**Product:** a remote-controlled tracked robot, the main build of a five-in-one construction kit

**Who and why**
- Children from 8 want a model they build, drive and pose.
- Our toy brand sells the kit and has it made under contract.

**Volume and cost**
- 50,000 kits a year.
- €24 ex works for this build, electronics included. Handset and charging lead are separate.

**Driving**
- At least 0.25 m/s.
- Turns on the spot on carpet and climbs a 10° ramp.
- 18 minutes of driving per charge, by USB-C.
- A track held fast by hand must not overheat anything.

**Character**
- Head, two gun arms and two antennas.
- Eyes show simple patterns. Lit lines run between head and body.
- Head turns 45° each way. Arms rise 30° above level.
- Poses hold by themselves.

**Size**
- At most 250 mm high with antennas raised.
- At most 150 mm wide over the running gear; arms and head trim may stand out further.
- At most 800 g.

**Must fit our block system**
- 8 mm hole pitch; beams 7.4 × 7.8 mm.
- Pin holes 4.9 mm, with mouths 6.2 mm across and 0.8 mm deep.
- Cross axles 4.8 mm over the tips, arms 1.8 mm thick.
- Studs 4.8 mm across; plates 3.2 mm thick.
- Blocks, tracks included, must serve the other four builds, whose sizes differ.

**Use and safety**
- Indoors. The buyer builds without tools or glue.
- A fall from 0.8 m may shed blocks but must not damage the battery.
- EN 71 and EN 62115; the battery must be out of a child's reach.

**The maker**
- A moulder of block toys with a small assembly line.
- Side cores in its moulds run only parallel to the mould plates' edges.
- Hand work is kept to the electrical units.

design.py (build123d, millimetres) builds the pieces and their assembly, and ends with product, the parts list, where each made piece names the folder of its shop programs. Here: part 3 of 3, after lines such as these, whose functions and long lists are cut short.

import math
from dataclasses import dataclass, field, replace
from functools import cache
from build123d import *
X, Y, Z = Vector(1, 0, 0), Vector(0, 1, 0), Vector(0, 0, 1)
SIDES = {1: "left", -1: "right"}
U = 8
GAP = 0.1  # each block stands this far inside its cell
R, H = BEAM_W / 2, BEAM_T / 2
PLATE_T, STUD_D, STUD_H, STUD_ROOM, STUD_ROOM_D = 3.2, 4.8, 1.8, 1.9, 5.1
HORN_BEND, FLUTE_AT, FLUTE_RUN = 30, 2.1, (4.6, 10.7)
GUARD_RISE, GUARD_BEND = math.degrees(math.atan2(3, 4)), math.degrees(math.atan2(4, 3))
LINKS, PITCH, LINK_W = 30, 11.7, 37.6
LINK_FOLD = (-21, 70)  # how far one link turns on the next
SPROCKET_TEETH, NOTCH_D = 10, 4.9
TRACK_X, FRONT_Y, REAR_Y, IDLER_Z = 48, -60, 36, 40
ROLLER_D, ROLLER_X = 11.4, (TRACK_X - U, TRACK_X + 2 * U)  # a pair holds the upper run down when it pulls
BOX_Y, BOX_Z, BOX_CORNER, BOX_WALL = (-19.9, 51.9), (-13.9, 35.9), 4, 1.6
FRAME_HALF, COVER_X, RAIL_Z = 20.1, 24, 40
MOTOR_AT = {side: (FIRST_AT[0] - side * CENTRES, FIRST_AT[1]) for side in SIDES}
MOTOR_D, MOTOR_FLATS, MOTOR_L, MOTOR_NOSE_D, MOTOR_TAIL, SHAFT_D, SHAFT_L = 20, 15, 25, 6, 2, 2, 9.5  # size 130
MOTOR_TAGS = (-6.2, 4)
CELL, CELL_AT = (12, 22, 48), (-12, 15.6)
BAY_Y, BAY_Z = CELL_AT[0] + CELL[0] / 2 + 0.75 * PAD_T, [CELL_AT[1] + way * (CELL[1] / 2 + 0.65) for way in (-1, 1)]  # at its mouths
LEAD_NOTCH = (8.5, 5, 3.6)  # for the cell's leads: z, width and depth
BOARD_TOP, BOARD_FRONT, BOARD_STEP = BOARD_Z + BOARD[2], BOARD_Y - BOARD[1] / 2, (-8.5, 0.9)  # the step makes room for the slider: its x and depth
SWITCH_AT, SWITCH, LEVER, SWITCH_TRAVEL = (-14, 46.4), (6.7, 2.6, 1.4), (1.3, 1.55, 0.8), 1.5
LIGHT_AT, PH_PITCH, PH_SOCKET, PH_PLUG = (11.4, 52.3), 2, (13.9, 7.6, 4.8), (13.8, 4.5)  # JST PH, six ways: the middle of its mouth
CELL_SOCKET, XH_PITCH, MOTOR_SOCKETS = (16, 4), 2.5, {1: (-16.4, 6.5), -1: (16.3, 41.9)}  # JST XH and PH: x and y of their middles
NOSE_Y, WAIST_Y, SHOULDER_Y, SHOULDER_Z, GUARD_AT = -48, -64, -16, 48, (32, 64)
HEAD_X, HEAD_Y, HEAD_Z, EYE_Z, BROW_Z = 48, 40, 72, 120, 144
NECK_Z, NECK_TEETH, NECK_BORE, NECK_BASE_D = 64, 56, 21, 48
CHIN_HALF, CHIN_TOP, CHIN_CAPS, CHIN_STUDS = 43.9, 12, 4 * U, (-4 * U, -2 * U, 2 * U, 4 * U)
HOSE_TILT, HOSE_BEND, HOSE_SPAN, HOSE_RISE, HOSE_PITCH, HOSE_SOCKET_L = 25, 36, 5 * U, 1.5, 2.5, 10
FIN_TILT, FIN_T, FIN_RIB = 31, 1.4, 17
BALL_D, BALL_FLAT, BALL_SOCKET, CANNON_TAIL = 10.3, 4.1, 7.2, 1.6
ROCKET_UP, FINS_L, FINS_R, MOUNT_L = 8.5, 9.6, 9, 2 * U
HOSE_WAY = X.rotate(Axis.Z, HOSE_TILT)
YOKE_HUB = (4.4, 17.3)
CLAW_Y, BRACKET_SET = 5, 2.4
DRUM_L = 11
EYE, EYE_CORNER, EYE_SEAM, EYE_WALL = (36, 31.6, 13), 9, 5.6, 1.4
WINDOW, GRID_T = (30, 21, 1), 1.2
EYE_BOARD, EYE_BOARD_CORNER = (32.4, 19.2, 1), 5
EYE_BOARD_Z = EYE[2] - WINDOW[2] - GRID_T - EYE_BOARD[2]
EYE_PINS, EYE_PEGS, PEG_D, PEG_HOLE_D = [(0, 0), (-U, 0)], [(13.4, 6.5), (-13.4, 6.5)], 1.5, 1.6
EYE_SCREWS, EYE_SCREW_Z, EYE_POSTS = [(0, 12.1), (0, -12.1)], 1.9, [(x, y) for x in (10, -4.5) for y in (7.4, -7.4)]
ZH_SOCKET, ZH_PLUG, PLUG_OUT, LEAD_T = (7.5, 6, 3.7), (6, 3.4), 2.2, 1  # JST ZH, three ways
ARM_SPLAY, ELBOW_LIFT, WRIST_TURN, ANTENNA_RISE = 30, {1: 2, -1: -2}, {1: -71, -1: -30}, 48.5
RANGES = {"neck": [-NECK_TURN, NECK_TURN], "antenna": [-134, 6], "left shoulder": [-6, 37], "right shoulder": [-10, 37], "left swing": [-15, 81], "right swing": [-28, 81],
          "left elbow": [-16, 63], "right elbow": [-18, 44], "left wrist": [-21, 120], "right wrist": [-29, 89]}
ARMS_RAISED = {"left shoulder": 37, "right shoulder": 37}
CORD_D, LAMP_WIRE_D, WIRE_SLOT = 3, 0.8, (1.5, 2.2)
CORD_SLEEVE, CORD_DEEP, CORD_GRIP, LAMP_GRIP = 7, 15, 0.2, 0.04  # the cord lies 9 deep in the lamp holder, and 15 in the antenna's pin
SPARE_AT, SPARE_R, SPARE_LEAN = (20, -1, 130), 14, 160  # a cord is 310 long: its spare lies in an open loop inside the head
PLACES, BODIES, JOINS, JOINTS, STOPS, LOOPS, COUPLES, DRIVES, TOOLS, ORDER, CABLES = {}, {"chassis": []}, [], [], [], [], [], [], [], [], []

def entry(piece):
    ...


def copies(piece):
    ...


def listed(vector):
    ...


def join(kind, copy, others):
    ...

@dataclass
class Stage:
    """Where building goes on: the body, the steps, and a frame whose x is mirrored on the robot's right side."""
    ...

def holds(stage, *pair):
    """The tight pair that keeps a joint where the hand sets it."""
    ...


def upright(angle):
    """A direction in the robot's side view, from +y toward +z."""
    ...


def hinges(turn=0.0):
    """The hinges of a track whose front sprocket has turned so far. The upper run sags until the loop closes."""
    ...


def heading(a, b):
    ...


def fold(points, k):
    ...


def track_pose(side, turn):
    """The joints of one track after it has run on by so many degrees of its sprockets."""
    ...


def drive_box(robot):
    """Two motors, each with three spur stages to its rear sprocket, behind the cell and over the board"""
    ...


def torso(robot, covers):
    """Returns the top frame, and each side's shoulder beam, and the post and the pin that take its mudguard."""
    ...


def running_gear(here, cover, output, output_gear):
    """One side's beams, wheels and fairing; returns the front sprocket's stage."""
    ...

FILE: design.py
def track(front):
    """A closed chain of links, which the rear sprocket drives by their claws."""
    # The first link only lies in a notch of the front sprocket, and goes round with the rest
    points, stage, links, stages = hinges(), front, [], []
    for k, (bar, claw) in enumerate(zip(points, [*points[1:], points[0]])):
        turns = [round(limit - fold(points, k), 1) for limit in LINK_FOLD] if k else [0, 30]
        stage = stage.hinge(f"link {k + 1}", (TRACK_X, *points[k or 1]), X, range=turns, limp=True)
        inward = upright(heading(bar, claw) + 90)
        links.append((stage.lay("Black track link", (TRACK_X, (bar[0] + claw[0]) / 2, (bar[1] + claw[1]) / 2), inward, X * stage.side), inward))
        stages.append(stage)
    for k in (0, *range(LINKS - 1, 0, -1)):
        front.enter([links[k][0]], -links[k][1], U)
        join("snap", links[k - 1][0], links[k][0])
    # Every claw snaps over the next link's bar and turns on it; the last such hinge closes the loop
    LOOPS.append({"between": [stage.body, stages[0].body], "at": listed(front.point((TRACK_X, *points[0]))), "axis": [1, 0, 0]})


def mudguard(here, post_name, rail_pin):
    """Held at its bend, and at its tip by a bar in the drive box's rail. The tip's two rollers turn freely."""
    rise, tail = upright(GUARD_RISE), upright(GUARD_RISE - GUARD_BEND)
    bend = Vector(0, *GUARD_AT)
    tip = bend - rise * 5 * U
    rollers = [here.hinge(f"{name} roller", tip + X * x, X) for name, x in zip(("inner", "outer"), ROLLER_X)]
    spindle = here.put("White axle 6", bend + X * 4.5 * U, X, press=post_name, travel=2.5 * U)
    for k in (3, 4, 5):
        here.put("White bush", bend + X * k * U, X, press=spindle, travel=5.5 * U)
    stay = here.put("Grey bar axle", tip + X * (ROLLER_X[0] - U / 2), X, rise, press=rail_pin, travel=2 * U)
    rollers[0].put("White roller", tip + X * ROLLER_X[0], X, rise, travel=2 * U + 1)
    inner = here.put("Blue bent beam", bend + X * TRACK_X, X, rise, press=[spindle, stay], travel=2.5 * U, flat=True)
    tie = here.put("White axle 2", bend + tail * 3 * U + X * (TRACK_X + U / 2), X, tail, press=inner)
    pin = here.put("Blue pin", bend - rise * 4 * U + X * (TRACK_X + U / 2), X, snap=inner)
    outer = here.put("White bent beam", bend + X * (TRACK_X + U), X, rise, snap=pin, press=[spindle, tie], travel=2.5 * U, flat=True)
    journal = here.put("Grey roller pin", tip + X * (ROLLER_X[1] - U / 2), -X, rise, press=outer, way=X)
    rollers[1].put("White roller", tip + X * ROLLER_X[1], X, rise, snap=journal)


def eye(here, rail):
    """A 7 x 7 dot display, built face down. Its plug faces the other eye."""
    at = lambda depth, x=0, z=0: (3 * U - x, -3.5 * U - depth, EYE_Z + z)
    mouth = at(EYE_BOARD_Z, EYE_BOARD[0] / 2)
    unit = here.aside()
    card = unit.aside()
    board = card.put("Eye board", at(EYE_BOARD_Z), -Y, -X)
    socket_name = card.put("Eye socket", mouth, Y, -Z * here.side)
    join("solder", board, socket_name)
    case = unit.put("Dark eye case", at(0), -Y, -X)
    join("glue", unit.put("Smoked eye window", at(EYE[2] - WINDOW[2]), -Y), case)
    unit.bring("eye board", card, Y, 2 * U)
    back = unit.put("Dark eye back", at(0), -Y, -X, way=Y, travel=2 * U)
    unit.pins("Screw", [at(EYE_SCREW_Z, *screw) for screw in EYE_SCREWS], Y, travel=2 * U)
    unit.put("Eye plug", mouth, Y, -Z * here.side, press=socket_name, way=-X)
    join("snap", back, here.pins("Black pin", [at(0, *hole) for hole in EYE_PINS], -Y, snap=rail))
    here.bring("eye", unit, -Y)


def roof(stage, risers):
    """Six panels between the two top rails, with the brows; returns each end's panels, its brow last, and the rails."""
    z, panels, uprights = BROW_Z + U, {}, {1: [], -1: []}
    for end in (-1, 1):
        half, y = stage.aside() if end > 0 else stage, end * HEAD_Y
        centre = half.put("Blue roof panel", (0, y, z), along=-end * X)
        panels[end] = [centre]
        for side in SIDES:
            here = half.on(side)
            pins = here.pins("Black pin", [(1.5 * U, end * k * U, z) for k in (1, 4)], X, snap=centre)
            panels[end].append(here.put("White roof panel", (3 * U, y, z), along=-end * side * X, snap=pins, way=X))
            pin = here.put("Black pin", (4.5 * U, end * 2 * U, z), X, snap=panels[end][-1])
            leg = here.put("White beam 2", (5 * U, end * 2 * U, z - U / 2), X, Z, snap=pin)
            uprights[side].append(here.put("Black pin", (5.5 * U, end * 2 * U, BROW_Z), X, snap=leg))
        pins = [half.put("Black pin", (x, y, z - U / 2), -Z, snap=panel) for x, panel in zip((3 * U, -3 * U), panels[end][1:])]
        panels[end].append(half.put("White beam 11", (0, y, BROW_Z), -Z, snap=pins))
        if end > 0:
            stage.bring("rear roof", half, Y)
    rails = {side: stage.on(side).put("White top rail", (HEAD_X, 0, BROW_Z), along=Y, snap=[*uprights[side], *risers[side]], way=X) for side in SIDES}
    for side in SIDES:
        studs = stage.on(side).pins("Grey stud pin", [(k * U, -HEAD_Y, BROW_Z - U / 2) for k in (2, 4)], -Z, snap=panels[-1][-1])
        stage.on(side).put("Grey thin beam", (3 * U, -HEAD_Y, BROW_Z - U / 2 - H / 2), -Z, press=studs)
    return panels, rails


def side_hoop(here, z, way, posts):
    """Half of the round frame on a side of the head: an axle with its sleeves between two elbows."""
    hoop = here.aside()
    bar = hoop.put("White axle 9", (HEAD_X, 0, z), Y)
    hoop.put("Grey sleeve" if way < 0 else "White sleeve", (HEAD_X, 0, z), Y, press=bar, travel=5.5 * U)
    for end in (1, -1):
        for k, piece in enumerate(("White sleeve", "White bush", "White sleeve"), 1):
            hoop.put(piece, (HEAD_X, end * k * U, z), end * Y, press=bar, travel=4.5 * U)
        hoop.put("White elbow", (HEAD_X, end * HEAD_Y, z), X * end * way, -end * Y, press=[bar, posts[end]], way=end * Y, flat=True)
    here.bring("side hoop", hoop, way * Z)


def head(stage):
    """Returns its floor frame, and the block and rail of each side that take the ear."""
    level = lambda k: HEAD_Z + k * U
    floor = stage.put("Black wide frame", (0, 0, level(0)), along=Y)
    tops, stands = {1: [], -1: []}, []
    for side in SIDES:
        here = stage.on(side)
        pins = here.pins("Black pin", [(2 * U, end * U, level(0.5)) for end in tops], Z, snap=floor)
        stands.append(here.put("Black narrow frame", (2 * U, 0, level(2)), X, snap=pins, way=Z))
        for end in tops:
            tops[end].append(here.put("Black pin", (2 * U, end * U, level(3.5)), snap=stands[-1]))
    lamps = stage.aside()
    holder = lamps.put("Black lamp holder", (0, 4 * U, level(2)), Y, -X, snap=[stage.on(side).put("Black pin", (2 * U, 3.5 * U, level(2)), Y, snap=stand) for side, stand in zip(SIDES, stands)])
    lamps.pins("Lamp", [(side * U, 4 * U, level(2) - R - 1) for side in SIDES], Z, press=holder, way=-Z)
    stage.bring("lamps", lamps, Y)
    joists = {end: stage.put("White beam 13", (0, end * U, level(4)), snap=tops[end]) for end in tops}

    walls, hangers, lower, bearers = {}, {}, {}, {1: [], -1: []}
    for side in SIDES:
        here = stage.on(side)
        wall = lambda y, k: (HEAD_X, y * U, level(k))
        long = [here.put("Blue long pin", wall(end, 4.5), snap=joists[end]) for end in joists]
        course = here.put("White beam 11", wall(0, 5), along=Y, press=long, travel=2 * U + 1)
        hangers[side] = here.pins("Blue long pin", [wall(y, 4.5) for y in (-2, 0, 2)], -Z, snap=course)
        for piece, y, pin in zip(("White beam 4", "White beam 1", "White beam 4"), (-3.5, 0, 3.5), hangers[side]):
            here.put(piece, wall(y, 4), -Z, Y, press=pin, travel=2 * U + 1)
        walls[side] = here.put("White ear block", wall(0, 6), along=Y, snap=long)
        lower[side] = []
        for end in joists:
            lower[side].append(here.put("Blue long pin", wall(3 * end, 5.5), snap=course))
            short = here.put("Black pin", wall(4 * end, 5.5), snap=course)
            here.put("White beam 2", wall(3.5 * end, 6), along=Y, snap=short, press=lower[side][-1], travel=2 * U + 1)
        for end, (piece, reach) in {-1: ("White beam 3", 3), 1: ("White beam 4", 4)}.items():
            pin = here.put("Black pin", (HEAD_X - U, end * U, level(4.5)), snap=joists[end])
            bearer = here.put(piece, (HEAD_X - U, end * (1 + reach) * U / 2, level(5)), along=Y, snap=pin)
            bearers[end].append(here.put("Black pin", (HEAD_X - U, end * reach * U, level(5.5)), snap=bearer))

    jaw = stage.aside()
    chin = jaw.put("White chin panel", (0, -4 * U, level(2)), -Y)
    for side in SIDES:
        here = jaw.on(side)
        pin = here.put("Blue pin", (HEAD_X - U / 2, -4 * U, level(3)), X, snap=chin)
        here.put("White side rail", (HEAD_X, 0, level(3)), along=Y, snap=[pin, *hangers[side]], way=X)
        here.put("Grey thin beam", (3 * U, -HEAD_Y, level(2) + CHIN_TOP + H / 2), press=chin)
        stub = here.put("Grey stud pin", (CHIN_CAPS, -4.5 * U, level(1)), -Y, snap=chin)
        here.put("Orange cap", (CHIN_CAPS, -4.5 * U, level(1)), -Y, press=stub)
    stage.bring("jaw", jaw, -Z)

    rail = stage.put("White eye rail", (0, -3 * U, EYE_Z), snap=bearers[-1])
    rear = stage.put("White eye rail", (0, 4 * U, EYE_Z), snap=bearers[1])
    stage.put("White back panel", (0, HEAD_Y, EYE_Z), Y, snap=stage.pins("Black pin", [(x * U, 4.5 * U, EYE_Z) for x in (-4, -2, 2, 4)], Y, snap=rear))
    for side in SIDES:
        eye(stage.on(side), rail)
    pin = stage.put("Blue long pin", (0, -4.5 * U, EYE_Z), Y, snap=rail, way=-Y, travel=2 * U + 1)  # the eyes' leads pass on both sides of it
    bridge = stage.put("Dark divider", (0, -HEAD_Y, EYE_Z), X, Z, snap=pin, way=-Y)
    studs = stage.pins("Grey stud pin", [(0, -HEAD_Y - U / 2, EYE_Z + way * U) for way in (1, -1)], -Y, snap=bridge)
    stage.put("Dark tile 3", (0, -HEAD_Y - U / 2, EYE_Z), -Y, Z, press=studs)

    risers, ends, posts = {}, {1: [], -1: []}, {}
    for side in SIDES:
        here = stage.on(side)
        wall = lambda y, k: (HEAD_X, y * U, level(k))
        course = here.put("White beam 9", wall(0, 7), along=Y, snap=lower[side])
        risers[side] = here.pins("Blue long pin", [wall(end, 7.5) for end in ends], Z, snap=course)
        for end in ends:
            ends[end].append(here.put("Blue long pin", wall(4 * end, 7.5), snap=course))
        here.put("White beam 11", wall(0, 8), along=Y, press=[*risers[side], *(pins[-1] for pins in ends.values())], travel=2 * U + 1)
        posts[side] = {}
        for end in ends:
            spacers = here.pins("White half bush", [wall(5 * end, k) for k in (5.75, 7.25)], Z, way=X)
            posts[side][end] = here.put("White axle 7", wall(5 * end, 6), press=spacers, travel=6.5 * U)
    for end, pins in ends.items():
        stage.put("White beam 13", (0, end * 4 * U, BROW_Z), snap=pins)
    lid = stage.aside()
    panels, rails = roof(lid, risers)
    stage.bring("roof", lid, Z, 2 * U)
    stage.put("Clear visor", (0, -HEAD_Y, level(6.5)), -Y, snap=[posts[side][-1] for side in SIDES])
    for side in SIDES:
        here = stage.on(side)
        side_hoop(here, level(2), -1, posts[side])
        side_hoop(here, level(10), 1, posts[side])
        loop = here.aside()
        hose = loop.put("Black hose", (5 * U, 0, level(10)), X, flat=True)
        for end in (-1, 1):
            down = Vector(0, end * HOSE_WAY.X, -HOSE_WAY.Y)
            loop.put("White hose socket", (5 * U, end * HOSE_SPAN, level(10)), -end * X, -down, press=[hose, panels[end][-1]], way=down, travel=1.5 * U, flat=True)
        here.bring("hose", loop, Z)

    stalk = stage.put("Red bush pin", (0, -HEAD_Y, level(10.5)), snap=panels[-1][-1], press=panels[-1][0], travel=2 * U + 1)
    crest = Vector(0, -HEAD_Y, level(12))
    hub = stage.put("Red horn hub", crest, Y, -Z, press=stalk, way=Z)
    for side in SIDES:
        here, out = stage.on(side), X.rotate(Axis.Y, -30)
        knee, on = crest + out * 2 * U, out * math.cos(math.radians(HORN_BEND)) + Y * math.sin(math.radians(HORN_BEND))
        joint = here.put("Orange horn connector", knee, out.cross(Y), out, press=hub, way=out, flat=True)
        here.put("Orange horn", knee + on * 1.5 * U, out.cross(Y), on, press=joint, way=on, flat=True)
    return floor, walls, rails


def ear(here, block, rail):
    """A fin, and under it the antenna on its friction pin."""
    at, rise = lambda k: Vector(HEAD_X + k * U, 0, EYE_Z), upright(ANTENNA_RISE)
    across = rise.cross(X)
    antenna = here.hinge("antenna", at(0.5), X, range=RANGES["antenna"])
    spindle = antenna.put("Black long axle pin", at(0.5), X, across, snap=block)
    holds(antenna, spindle, block)
    antenna.put("Blue bevel disc", at(0.5) + X * GAP, X, across, press=spindle, travel=2 * U + 1)
    hub = antenna.put("Red ear hub", at(2), X, across, press=spindle)
    pins = antenna.pins("Blue pin", [at(2.5) + across * way * U for way in (1, -1)], X, snap=hub)
    foot = antenna.put("Grey ear connector", at(3), X, across, snap=pins, flat=True)
    collet = antenna.put("White bush pin", at(3) + rise * U / 2, rise, snap=foot, travel=2 * U + 1)
    rod = antenna.put("White axle 12", at(3) + rise * 6.5 * U, rise, press=collet)
    antenna.put("Painted ball", at(3) + rise * (12.5 * U - BALL_SOCKET + BALL_FLAT), rise, press=rod)
    root, lean = (HEAD_X + U / 2, 0, BROW_Z), upright(FIN_TILT + 90)
    here.put("Blue ear fin" if here.side > 0 else "Blue mirrored ear fin", root, lean, X, press=here.put("Black axle pin", root, X, lean, snap=rail), way=X)


def neck(robot, top):
    """The turntable and the head on it; returns the head's stage."""
    base = robot.put("Grey neck base", (0, 0, NECK_Z), travel=2 * U)
    for side in SIDES:
        robot.on(side).pins("Blue long stud pin", [(2.5 * U, y * 2 * U, NECK_Z - U) for y in (1, -1)], X, snap=base, press=top, travel=2 * U + 1)
    stage = robot.hinge("neck", (0, 0, NECK_Z), Z, mirrored=False, range=RANGES["neck"])
    turntable = stage.put("Black neck ring", (0, 0, NECK_Z), snap=base)
    holds(stage, turntable, base)
    floor, blocks, rails = head(stage)
    skewer = stage.put("Blue axle 9", (0, -2 * U, HEAD_Z), X, travel=7.5 * U)
    for side in SIDES:
        here = stage.on(side)
        pin = here.put("Blue pin", (2.5 * U, 0, HEAD_Z), X, snap=floor)
        cheek = here.put("Black keyed beam 5", (3 * U, 0, HEAD_Z), X, -Y, snap=pin, press=skewer, travel=2 * U + 1)
        here.put("Blue fork pin", (2 * U, 2 * U, HEAD_Z), X, snap=turntable, press=[floor, cheek], travel=3 * U + 1)
        here.put("Black bush", (4 * U, -2 * U, HEAD_Z), X, press=skewer)
        ear(here, blocks[side], rails[side])
    return stage


def armour(arm, deck):
    """The plates on an upper arm, and its rocket. In an arm's frame x is outward and -y forward."""
    at = lambda out, ahead, layer: (out * U, -ahead * U, 1.5 * U + layer * PLATE_T)
    studs = arm.pins("Grey stud pin", [at(1, ahead, 0) for ahead in (0, 1)], Z, snap=deck)
    back = arm.put("White plate 3", at(1, 0, 0), press=studs[0])
    front = arm.put("White square plate", at(0.5, 1.5, 0), along=-Y, press=studs[1])
    inner = arm.put("White plate 2", at(0, 0.5, 1), along=Y, press=[back, front])
    wing = arm.put("Red square plate", at(2.5, 0.5, 1), press=back)
    arm.put("Blue slope", at(2, 0, 2), press=wing)
    arm.put("White handle plate", at(0, 0.5, 2), along=Y, press=inner)
    mount = arm.put("Dark rocket mount", at(1, 0.5, 1), along=-Y, press=[back, front], travel=U + 1 + PLATE_T)  # low, and with no fins behind, so that the chin passes over it
    on_axis = lambda ahead: Vector(at(1, 0.5, 1)) + Vector(0, -ahead, ROCKET_UP)
    fins = arm.put("Red rocket fins", on_axis(MOUNT_L / 2), -Y, X.rotate(Axis.Y, 45), press=mount)  # turned, so that they clear the plate below
    arm.put("Red rocket nose", on_axis(MOUNT_L / 2 + FINS_L), -Y, press=fins)


def gatling(hand, block):
    at = lambda ahead: Vector(0, -ahead, 0)
    yoke = hand.put("Grey gun yoke", at(0), along=-Y, way=-Y, travel=2.5 * U)
    holds(hand, hand.put("Blue fork pin", at(0), snap=yoke, travel=3 * U + 1), block)
    spindle = hand.put("Black axle 5", at(YOKE_HUB[1] + U), -Y, press=yoke, travel=1.5 * U + 1)
    face = YOKE_HUB[1] + U
    hand.put("Blue bevel disc", at(face - GAP), Y, press=spindle, way=-Y, travel=4 * U + 1)
    rear = hand.put("Red pulley", at(face + U / 2), Y, Z, press=spindle, way=-Y, travel=3 * U + 1)
    fore = hand.put("Blue pulley", at(face + U / 2), -Y, Z, press=spindle, travel=3 * U + 1)
    muzzles = [at(face + U) + Z.rotate(Axis.Y, 60 * k) * U for k in range(6)]
    for muzzle, pin in zip(muzzles, hand.pins("Black stud pin", muzzles, -Y, snap=rear, press=fore)):
        hand.put("Painted barrel", muzzle + at(STUD_H), -Y, press=pin)
    hand.put("Silver half bush", at(face + 1.25 * U), -Y, press=spindle, travel=2 * U + 1)
    return hand.put("Silver bush pin", at(face + 2.5 * U), Y, press=spindle, way=-Y)


def cannon(hand, block):
    at = lambda ahead, out, up: (out * U, -ahead * U, up * U)
    fork = hand.aside()
    spine = fork.put("White beam 4", at(2, 0, -0.5), Y, Z)
    jaws = []
    for up, stub in zip((1, -1, -2), fork.pins("Blue axle pin", [at(1.5, 0, up) for up in (1, -1, -2)], Y, snap=spine)):
        jaws.append(fork.put("White end connector", at(0, 0, up), along=-Y, press=stub, way=Y) if abs(up) == 1 else fork.put("White bush", at(1, 0, up), Y, press=stub))
    hand.bring("wrist fork", fork, -Y, 2 * U)
    holds(hand, hand.put("Blue fork pin", at(0, 0, 0), snap=jaws[1], press=jaws[0], travel=3 * U + 1), block)
    core = hand.put("Grey gun core", at(3.5, 0, -0.5), -X, -Y, press=hand.put("Blue axle pin", at(2.5, 0, 0), -Y, snap=spine), way=-Y)
    for way in (1, -1):
        hand.put("White claw", Vector(at(4.5, 0, -0.5)) + Vector(0, GAP, way * CLAW_Y), -way * X, -Y, press=core, way=-Y)
    hand.put("Blue square tile", at(3.5, -0.5, -0.5), -X, press=core)
    shield = hand.put("Blue gun side", Vector(at(2.5, 1, -0.5)) - X * GAP, X, -Y, press=core)
    gun = hand.moved((-GAP, -BRACKET_SET, 0))
    pins = gun.pins("Black pin", [at(1, 1.5, up) for up in (0, -1)], X, snap=shield)
    bracket = gun.put("Orange gun bracket", at(1, 2, -0.5), X, -Y, snap=pins)
    holder = gun.put("White cannon block", at(2, 2.5, -0.5), along=X, way=X, travel=1.5 * U)
    gun.put("Red axle 2", at(2, 2, -0.5), press=[bracket, holder], travel=2 * U + 1)
    spindle = gun.put("Silver axle 5", Vector(at(4, 3, -0.5)) + Y * CANNON_TAIL, -Y, press=holder, travel=1.5 * U)
    gun.put("Silver half bush", at(2.75, 3, -0.5), -Y, press=spindle, travel=4 * U)
    seam = Vector(at(3, 3, -0.5)) - Y * DRUM_L
    for way in (Y, -Y):
        gun.put("Painted cannon drum", seam, way, way.cross(Z), press=spindle, way=-Y, travel=3.5 * U)
    return gun.put("Red cannon tip", seam - Y * DRUM_L, -Y, press=spindle)


def arm(here, flank):
    """Shoulder, swing, elbow and wrist: three friction pins and a tight axle, set by hand."""
    name, at = SIDES[here.side], lambda k: Vector(k * U, SHOULDER_Y, SHOULDER_Z)
    shoulder = here.hinge("shoulder", at(3.5), -X, range=RANGES[f"{name} shoulder"])
    spindle = shoulder.put("Black shoulder pin", at(3.5), X, snap=flank)
    holds(shoulder, spindle, flank)
    shoulder.put("Blue bevel disc", at(3.5) + X * GAP, X, press=spindle, travel=2.5 * U + 1)
    shoulder.put("White bevel gear", at(4.75), X, press=spindle, travel=2 * U)
    knuckle = shoulder.put("White end connector", at(6.5), along=-X, press=spindle, way=X)

    upper = shoulder.hinge("swing", at(6.5), Z, range=RANGES[f"{name} swing"]).moved(at(6.5), ARM_SPLAY)
    limb = upper.aside()
    under = limb.put("White beam 3", (0, -U, -U), along=Y)
    pins = limb.pins("Blue long pin", [(0, -k * U, -U / 2) for k in (1, 2)], Z, snap=under)
    block = limb.put("White arm block", (0, -2 * U, 0), along=-Y, press=pins, travel=2 * U + 1)
    deck = limb.put("White double beam", (U / 2, -U / 2, U), along=-Y, snap=pins, flat=True)
    upper.bring("upper arm", limb, -Y, 2 * U)
    holds(upper, upper.put("Blue fork pin", (0, 0, 0), snap=under, press=deck, travel=3 * U + 1), knuckle)

    fore = upper.hinge("elbow", (0, -3 * U, 0), -X, range=RANGES[f"{name} elbow"]).moved((0, -3 * U, 0), lift=ELBOW_LIFT[here.side])
    wrist = fore.put("White wrist block", (0, -1.5 * U, 0), X, -Y, way=-Y)
    pivot = fore.put("White axle 3", (0, 0, 0), X, travel=2.5 * U)
    holds(fore, pivot, block)
    axles = [pivot, fore.put("White axle 3", (0, -U, 0), X, press=wrist, travel=2.5 * U)]
    for way, colour in ((1, "Silver"), (-1, "Dark")):
        fore.put("Blue thin link", (way * 0.75 * U, -U / 2, 0), way * X, press=axles)
        for k, spindle in enumerate(axles):
            fore.put(f"{colour} half bush", (way * 1.25 * U, -k * U, 0), way * X, press=spindle, travel=U / 2 + 1)

    hand = fore.hinge("wrist", (0, -2 * U, 0), Z, range=RANGES[f"{name} wrist"]).moved((0, -2 * U, 0), WRIST_TURN[here.side])
    muzzle = (cannon if here.side > 0 else gatling)(hand, wrist)
    TOOLS.append({"on": muzzle, "at": listed(PLACES[muzzle[:-2]][0].position), "payload_kg": 0})
    armour(upper, deck)


def wire(d, finish, *legs):
    CABLES.append({"d": d, "finish": finish, "through": [station for leg in legs for station in leg]})


def wiring(robot, turret):
    """The light cords, wedged deep at both ends, slide through the mudguards from a spare loop in the head. The leads run in a slack bow behind the neck."""
    rise, hole = upright(ANTENNA_RISE), Vector(0, *GUARD_AT) - upright(GUARD_RISE) * 2 * U
    lamp_z, rear = HEAD_Z + 2 * U, BOX_Y[1] + 1
    leg_z, lead_z = lamp_z - R - 4.6, lamp_z + R + 2  # the leads cross the lamp holder between its sleeves
    spare, lean = Vector(SPARE_AT), upright(SPARE_LEAN)

    def riser(x, lane):
        """From the plug in the rear wall up the back of the drive box, and in a slack bow behind the neck."""
        plug = (x, LIGHT_AT[1] + PLUG_OUT, BOARD_TOP + PH_SOCKET[2] / 2)
        return robot.through((plug, Y), ((x, plug[1] + 4, plug[2] + 5), Z), ((lane, rear, 12), Z), ((lane, rear, BOX_Z[1] - 1), Z), ((lane, rear - 4, BOX_Z[1] + 3), -Y),
                             ((lane - 9, 39, 42), (-1, -0.3, 0.2)), ((lane - 15, 43, 47), (0, 0.6, 1)), ((lane - 14, 50, 58), Z), ((lane - 8, 46, 69), (0.5, -0.7, 0.6)))

    for side in SIDES:
        body, skull = robot.on(side), turret.on(side)
        antenna, foot = replace(skull, body=f"{SIDES[side]} antenna"), Vector(HEAD_X + 3 * U, 0, EYE_Z)
        mouth = foot - rise * 1.5 * U
        wire(CORD_D, "#35b8ff plastic", antenna.through((mouth + rise * CORD_DEEP, -rise), (mouth - rise, -rise), ((72, -11, 101), (0, 0.1, -1))),
             body.through(((73, 8, 70), (0, 0.5, -1)), (hole + X * 61, -X), (hole + X * 43, -X), ((22, 26, 66), (-0.3, 1, 1))),
             skull.through(((22, 30, lamp_z), Z), ((28, 20, 110), (0.3, -0.5, 1)), (spare + X * SPARE_R, lean), (spare + lean * SPARE_R, -X), (spare - X * SPARE_R, -lean),
                           ((U, 27, 111), (0, 1, -1)), ((U, 4 * U, lamp_z + R + CORD_SLEEVE + 1), -Z), ((U, 4 * U, lamp_z + 1.6), -Z)))
        plug = 3 * U - EYE_BOARD[0] / 2 - PLUG_OUT, -3.5 * U - EYE_BOARD_Z + ZH_SOCKET[2] / 2, EYE_Z
        wire(LEAD_T, "black rubber", riser(LIGHT_AT[0] + side * 2 * PH_PITCH, 5 + 2.1 * side),
             skull.through(((3, 46, 84), Z), ((3, 34, lead_z), -Y), ((3, -12, 92), (0, -1, 0.5)), ((3, -27, 106), (0, -1, 1)), ((plug[0] - 3, plug[1] + 2, EYE_Z - 4), (0, -0.5, 1)), (plug, X)))
        pinched = [((WIRE_SLOT[0] / 4, 4 * U + way * (H + 1), lamp_z - R + 1.5), Y) for way in (-1, 1)]
        wire(LAMP_WIRE_D, "red rubber" if side > 0 else "black rubber", riser(LIGHT_AT[0] + side * PH_PITCH / 2, 5 + 0.5 * side),
             skull.through(((0.6, 46, 84), Z), ((0.6, 34, lead_z), -Y), ((0.6, 23, 90), -Z), *pinched,
                           ((3.5, 40.5, lamp_z - 6), (0.5, 0, -1)), ((8.4, 35.5, lamp_z - 11.4), (0.4, -1, 0)), ((U + 1.25, 4 * U, leg_z), Z)))
    wire(LAMP_WIRE_D, "red rubber", turret.through(((U - 1.25, 4 * U, leg_z), -Z), ((0, 4 * U, lamp_z - 13), -X), ((1.25 - U, 4 * U, leg_z), Z)))

    # Inside the box every lead is short, and is plugged in before a gear or a cover is fitted
    for k, finish in enumerate(("black rubber", "yellow rubber", "red rubber"), -1):
        x, z, y = FRAME_HALF - LEAD_NOTCH[2] / 2, LEAD_NOTCH[0] + 1.4 * k, CELL_SOCKET[1] + XH_PITCH * k
        wire(1, finish, robot.through(((x, CELL_AT[0] + CELL[0] / 2, z), Y), ((x, BAY_Y + BOX_WALL, z), Y), ((CELL_SOCKET[0], y, 2), -Z), ((CELL_SOCKET[0], y, BOARD_TOP + 5), -Z)))
    for side in SIDES:
        (y, z), (x, socket_y), tail = MOTOR_AT[side], MOTOR_SOCKETS[side], -side * (MOTOR_L / 2 + MOTOR_TAIL - 0.3)
        for way, finish in ((-1, "red rubber"), (1, "black rubber")):
            pin = Vector(x, socket_y, BOARD_TOP + 4) + (Y if side > 0 else X) * way * PH_PITCH / 2
            tag = Vector(tail, y + side * MOTOR_TAGS[0], z + way * MOTOR_TAGS[1])
            wire(1, finish, robot.through((pin, Z), (pin + Z * 8, Z), ((tail - side * (3.6 + 0.6 * way), tag.Y, tag.Z - 3), Z), (tag, side * X)))


def build():
    robot = Stage("chassis", [])
    covers, outputs, lights = drive_box(robot)
    top, flanks = torso(robot, covers)
    for side in SIDES:
        track(running_gear(robot.on(side), covers[side], *outputs[side]))
    turret = neck(robot, top)
    for side in SIDES:
        arm(robot.on(side), flanks[side][0])
        mudguard(robot.on(side), *flanks[side][1:])
    robot.put("Light plug", (*LIGHT_AT, BOARD_TOP), press=lights, way=Y)
    ORDER.extend(robot.steps)
    wiring(robot, turret)


def show():
    drive = [{"move": {"roll": round(turn * PITCH * SPROCKET_TEETH / 360, 2), **track_pose(1, turn), **track_pose(-1, turn)}, "seconds": 0.14, "steady": True} for turn in range(9, 127, 9)]
    return [
        {"move": {"switch": SWITCH_TRAVEL}, "seconds": 0.2},
        {"light": True, "seconds": 0.3},
        *drive,
        {"move": {"left wrist": 40}, "seconds": 0.4},
        {"move": ARMS_RAISED, "seconds": 0.7},
        {"move": {"neck": 50, "left elbow": -12, "right elbow": -12}, "seconds": 0.8},
        {"move": {"neck": -50}, "seconds": 0.9},
        {"move": {"neck": 0, "left antenna": -30, "right antenna": -30}, "seconds": 0.7},
        {"move": {"left shoulder": 10, "right shoulder": 10, "left elbow": 0, "right elbow": 0}, "seconds": 0.5},
        {"move": {"left swing": 20, "right swing": 20, "right wrist": 30}, "seconds": 0.5},
    ]


if __name__ == "__main__":
    build()
    assembly = Compound(children=[
        *copies("Dark drive frame"),  # Dark drive frame
        *copies("Motor"),  # Motor
        *copies("Motor shaft"),  # Motor shaft
        *copies("Cell"),  # Cell
        *copies("Side pad"),  # Side pad
        *copies("End pad"),  # End pad
        *copies("Clear slider"),  # Clear slider
        *copies("Main board"),  # Main board
        *copies("Switch"),  # Switch
        *copies("Switch lever"),  # Switch lever
        *copies("Light socket"),  # Light socket
        *copies("Light plug"),  # Light plug
        *copies("White pinion"),  # White pinion
        *copies("Gear pin"),  # Gear pin
        *copies("White compound gear"),  # White compound gear
        *copies("White output gear"),  # White output gear
        *copies("Dark left cover"),  # Dark left cover
        *copies("Screw"),  # Screw
        *copies("Dark right cover"),  # Dark right cover

        *copies("White wide frame"),  # White wide frame
        *copies("Blue long stud pin"),  # Blue long stud pin
        *copies("Black beam 3"),  # Black beam 3
        *copies("Black pin"),  # Black pin
        *copies("Black wide frame"),  # Black wide frame
        *copies("Black narrow frame"),  # Black narrow frame
        *copies("Black axle 3"),  # Black axle 3
        *copies("White straight connector"),  # White straight connector
        *copies("Red axle 2"),  # Red axle 2
        *copies("White corner connector"),  # White corner connector
        *copies("Blue long pin"),  # Blue long pin
        *copies("White beam 7"),  # White beam 7
        *copies("Blue waist panel"),  # Blue waist panel
        *copies("Blue chest panel"),  # Blue chest panel
        *copies("White slope"),  # White slope
        *copies("Orange slope"),  # Orange slope
        *copies("White beam 9"),  # White beam 9
        *copies("White keyed beam 4"),  # White keyed beam 4
        *copies("Blue axle pin"),  # Blue axle pin
        *copies("Grey axle 3"),  # Grey axle 3
        *copies("Grey half bush"),  # Grey half bush
        *copies("Red spoked wheel"),  # Red spoked wheel
        *copies("Black beam 13"),  # Black beam 13
        *copies("Black beam 5"),  # Black beam 5
        *copies("Black ring beam"),  # Black ring beam
        *copies("Black axle pin"),  # Black axle pin
        *copies("Black bush"),  # Black bush
        *copies("Grey stud pin"),  # Grey stud pin
        *copies("Red tall cap"),  # Red tall cap
        *copies("Grey double axle pin"),  # Grey double axle pin
        *copies("Blue beam 2"),  # Blue beam 2
        *copies("Blue mirrored fairing"),  # Blue mirrored fairing
        *copies("Blue fairing"),  # Blue fairing
        *copies("Grey axle 4"),  # Grey axle 4
        *copies("Black axle 5"),  # Black axle 5
        *copies("Grey idler axle"),  # Grey idler axle
        *copies("Black sprocket"),  # Black sprocket
        *copies("Black idler"),  # Black idler
        *copies("Black track link"),  # Black track link
        *copies("Grey neck base"),  # Grey neck base
        *copies("Black neck ring"),  # Black neck ring
        *copies("Black lamp holder"),  # Black lamp holder
        *copies("Lamp"),  # Lamp
        *copies("White beam 13"),  # White beam 13
        *copies("White beam 11"),  # White beam 11
        *copies("White beam 4"),  # White beam 4
        *copies("White beam 1"),  # White beam 1
        *copies("White ear block"),  # White ear block
        *copies("White beam 2"),  # White beam 2
        *copies("White beam 3"),  # White beam 3
        *copies("White chin panel"),  # White chin panel
        *copies("Blue pin"),  # Blue pin
        *copies("White side rail"),  # White side rail
        *copies("Grey thin beam"),  # Grey thin beam
        *copies("Orange cap"),  # Orange cap
        *copies("White eye rail"),  # White eye rail
        *copies("White back panel"),  # White back panel
        *copies("Dark eye case"),  # Dark eye case
        *copies("Smoked eye window"),  # Smoked eye window
        *copies("Eye board"),  # Eye board
        *copies("Dark eye back"),  # Dark eye back
        *copies("Eye socket"),  # Eye socket
        *copies("Eye plug"),  # Eye plug
        *copies("Dark divider"),  # Dark divider
        *copies("Dark tile 3"),  # Dark tile 3
        *copies("White half bush"),  # White half bush
        *copies("White axle 7"),  # White axle 7
        *copies("Blue roof panel"),  # Blue roof panel
        *copies("White roof panel"),  # White roof panel
        *copies("White top rail"),  # White top rail
        *copies("Clear visor"),  # Clear visor
        *copies("White axle 9"),  # White axle 9
        *copies("Grey sleeve"),  # Grey sleeve
        *copies("White sleeve"),  # White sleeve
        *copies("White bush"),  # White bush
        *copies("White elbow"),  # White elbow
        *copies("Black hose"),  # Black hose
        *copies("White hose socket"),  # White hose socket
        *copies("Red bush pin"),  # Red bush pin
        *copies("Red horn hub"),  # Red horn hub
        *copies("Orange horn connector"),  # Orange horn connector
        *copies("Orange horn"),  # Orange horn
        *copies("Blue axle 9"),  # Blue axle 9
        *copies("Black keyed beam 5"),  # Black keyed beam 5
        *copies("Blue fork pin"),  # Blue fork pin
        *copies("Black long axle pin"),  # Black long axle pin
        *copies("Blue bevel disc"),  # Blue bevel disc
        *copies("Red ear hub"),  # Red ear hub
        *copies("Grey ear connector"),  # Grey ear connector
        *copies("White bush pin"),  # White bush pin
        *copies("White axle 12"),  # White axle 12
        *copies("Painted ball"),  # Painted ball
        *copies("Blue ear fin"),  # Blue ear fin
        *copies("Blue mirrored ear fin"),  # Blue mirrored ear fin
        *copies("Black shoulder pin"),  # Black shoulder pin
        *copies("White bevel gear"),  # White bevel gear
        *copies("White end connector"),  # White end connector
        *copies("White arm block"),  # White arm block
        *copies("White double beam"),  # White double beam
        *copies("White wrist block"),  # White wrist block
        *copies("White axle 3"),  # White axle 3
        *copies("Blue thin link"),  # Blue thin link
        *copies("Silver half bush"),  # Silver half bush
        *copies("Dark half bush"),  # Dark half bush
        *copies("Grey gun core"),  # Grey gun core
        *copies("White claw"),  # White claw
        *copies("Blue square tile"),  # Blue square tile
        *copies("Blue gun side"),  # Blue gun side
        *copies("Orange gun bracket"),  # Orange gun bracket
        *copies("White cannon block"),  # White cannon block
        *copies("Silver axle 5"),  # Silver axle 5
        *copies("Painted cannon drum"),  # Painted cannon drum
        *copies("Red cannon tip"),  # Red cannon tip
        *copies("White plate 3"),  # White plate 3
        *copies("White square plate"),  # White square plate
        *copies("White plate 2"),  # White plate 2
        *copies("Red square plate"),  # Red square plate
        *copies("Blue slope"),  # Blue slope
        *copies("White handle plate"),  # White handle plate
        *copies("Dark rocket mount"),  # Dark rocket mount
        *copies("Red rocket fins"),  # Red rocket fins
        *copies("Red rocket nose"),  # Red rocket nose
        *copies("White axle 6"),  # White axle 6
        *copies("Blue bent beam"),  # Blue bent beam
        *copies("White axle 2"),  # White axle 2
        *copies("White bent beam"),  # White bent beam
        *copies("Grey bar axle"),  # Grey bar axle
        *copies("Grey roller pin"),  # Grey roller pin
        *copies("White roller"),  # White roller
        *copies("Grey gun yoke"),  # Grey gun yoke
        *copies("Red pulley"),  # Red pulley
        *copies("Blue pulley"),  # Blue pulley
        *copies("Black stud pin"),  # Black stud pin
        *copies("Painted barrel"),  # Painted barrel
        *copies("Silver bush pin"),  # Silver bush pin
    ])
    product = {
        "name": "Tracked block robot",
        "yearly": 50000,
        "pieces": {piece: entry(piece) for piece in PLACES},  # the kit's handset, charging lead and pieces for its other builds are left out
        "bodies": BODIES,
        "joins": JOINS,  # a pin that snaps also grips by its rings, and every snap and press between blocks comes apart by hand
        "joints": JOINTS,
        "stops": STOPS,
        "loops": LOOPS,
        "couples": COUPLES,
        "drives": DRIVES,
        "tools": TOOLS,  # the arms carry only their guns
        "rolls": {"along": [0, -1, 0], "wheels": []},  # it runs on the lower links of its tracks, and steers by their difference
        # 7.4 V, 0.8 A running and 2.2 A at most: the 2S pack, by J1, a 1.5 A resettable fuse and the MOSFET that the slider in the rear wall opens. That slider is the stop: it cuts both drives.
        #   Left and right motor: one bridge each of a DRV8833, which sleeps until the controller wakes it; 0.3 A running, limited to 1 A; two wires from J3 and J4.
        #     The controller reads each motor's current, ramps its speed, and stops a track that is held for half a second. Behind that, each motor has a fuse that holds 0.4 A and trips at 0.8.
        #   Lamps of the light cords: two LEDs in series, 12 mA; two wires of the light lead, which runs from J5 in the rear wall up behind the neck.
        # 3.3 V, 0.4 A: a step-down converter, for the radio controller and both eyes; a three-core branch of the light lead to the plug in each eye's side.
        # 5 V, 1 A: USB-C in the rear wall, for the charger; the pack's thermistor is the yellow wire of J1.
        # It has no brake, encoder, sensor or fan.
        "cables": CABLES,
        "order": ORDER,
        "show": show(),
        "spec": {"grams": 700, "volts": 7.4, "run_hours": 0.3},
    }
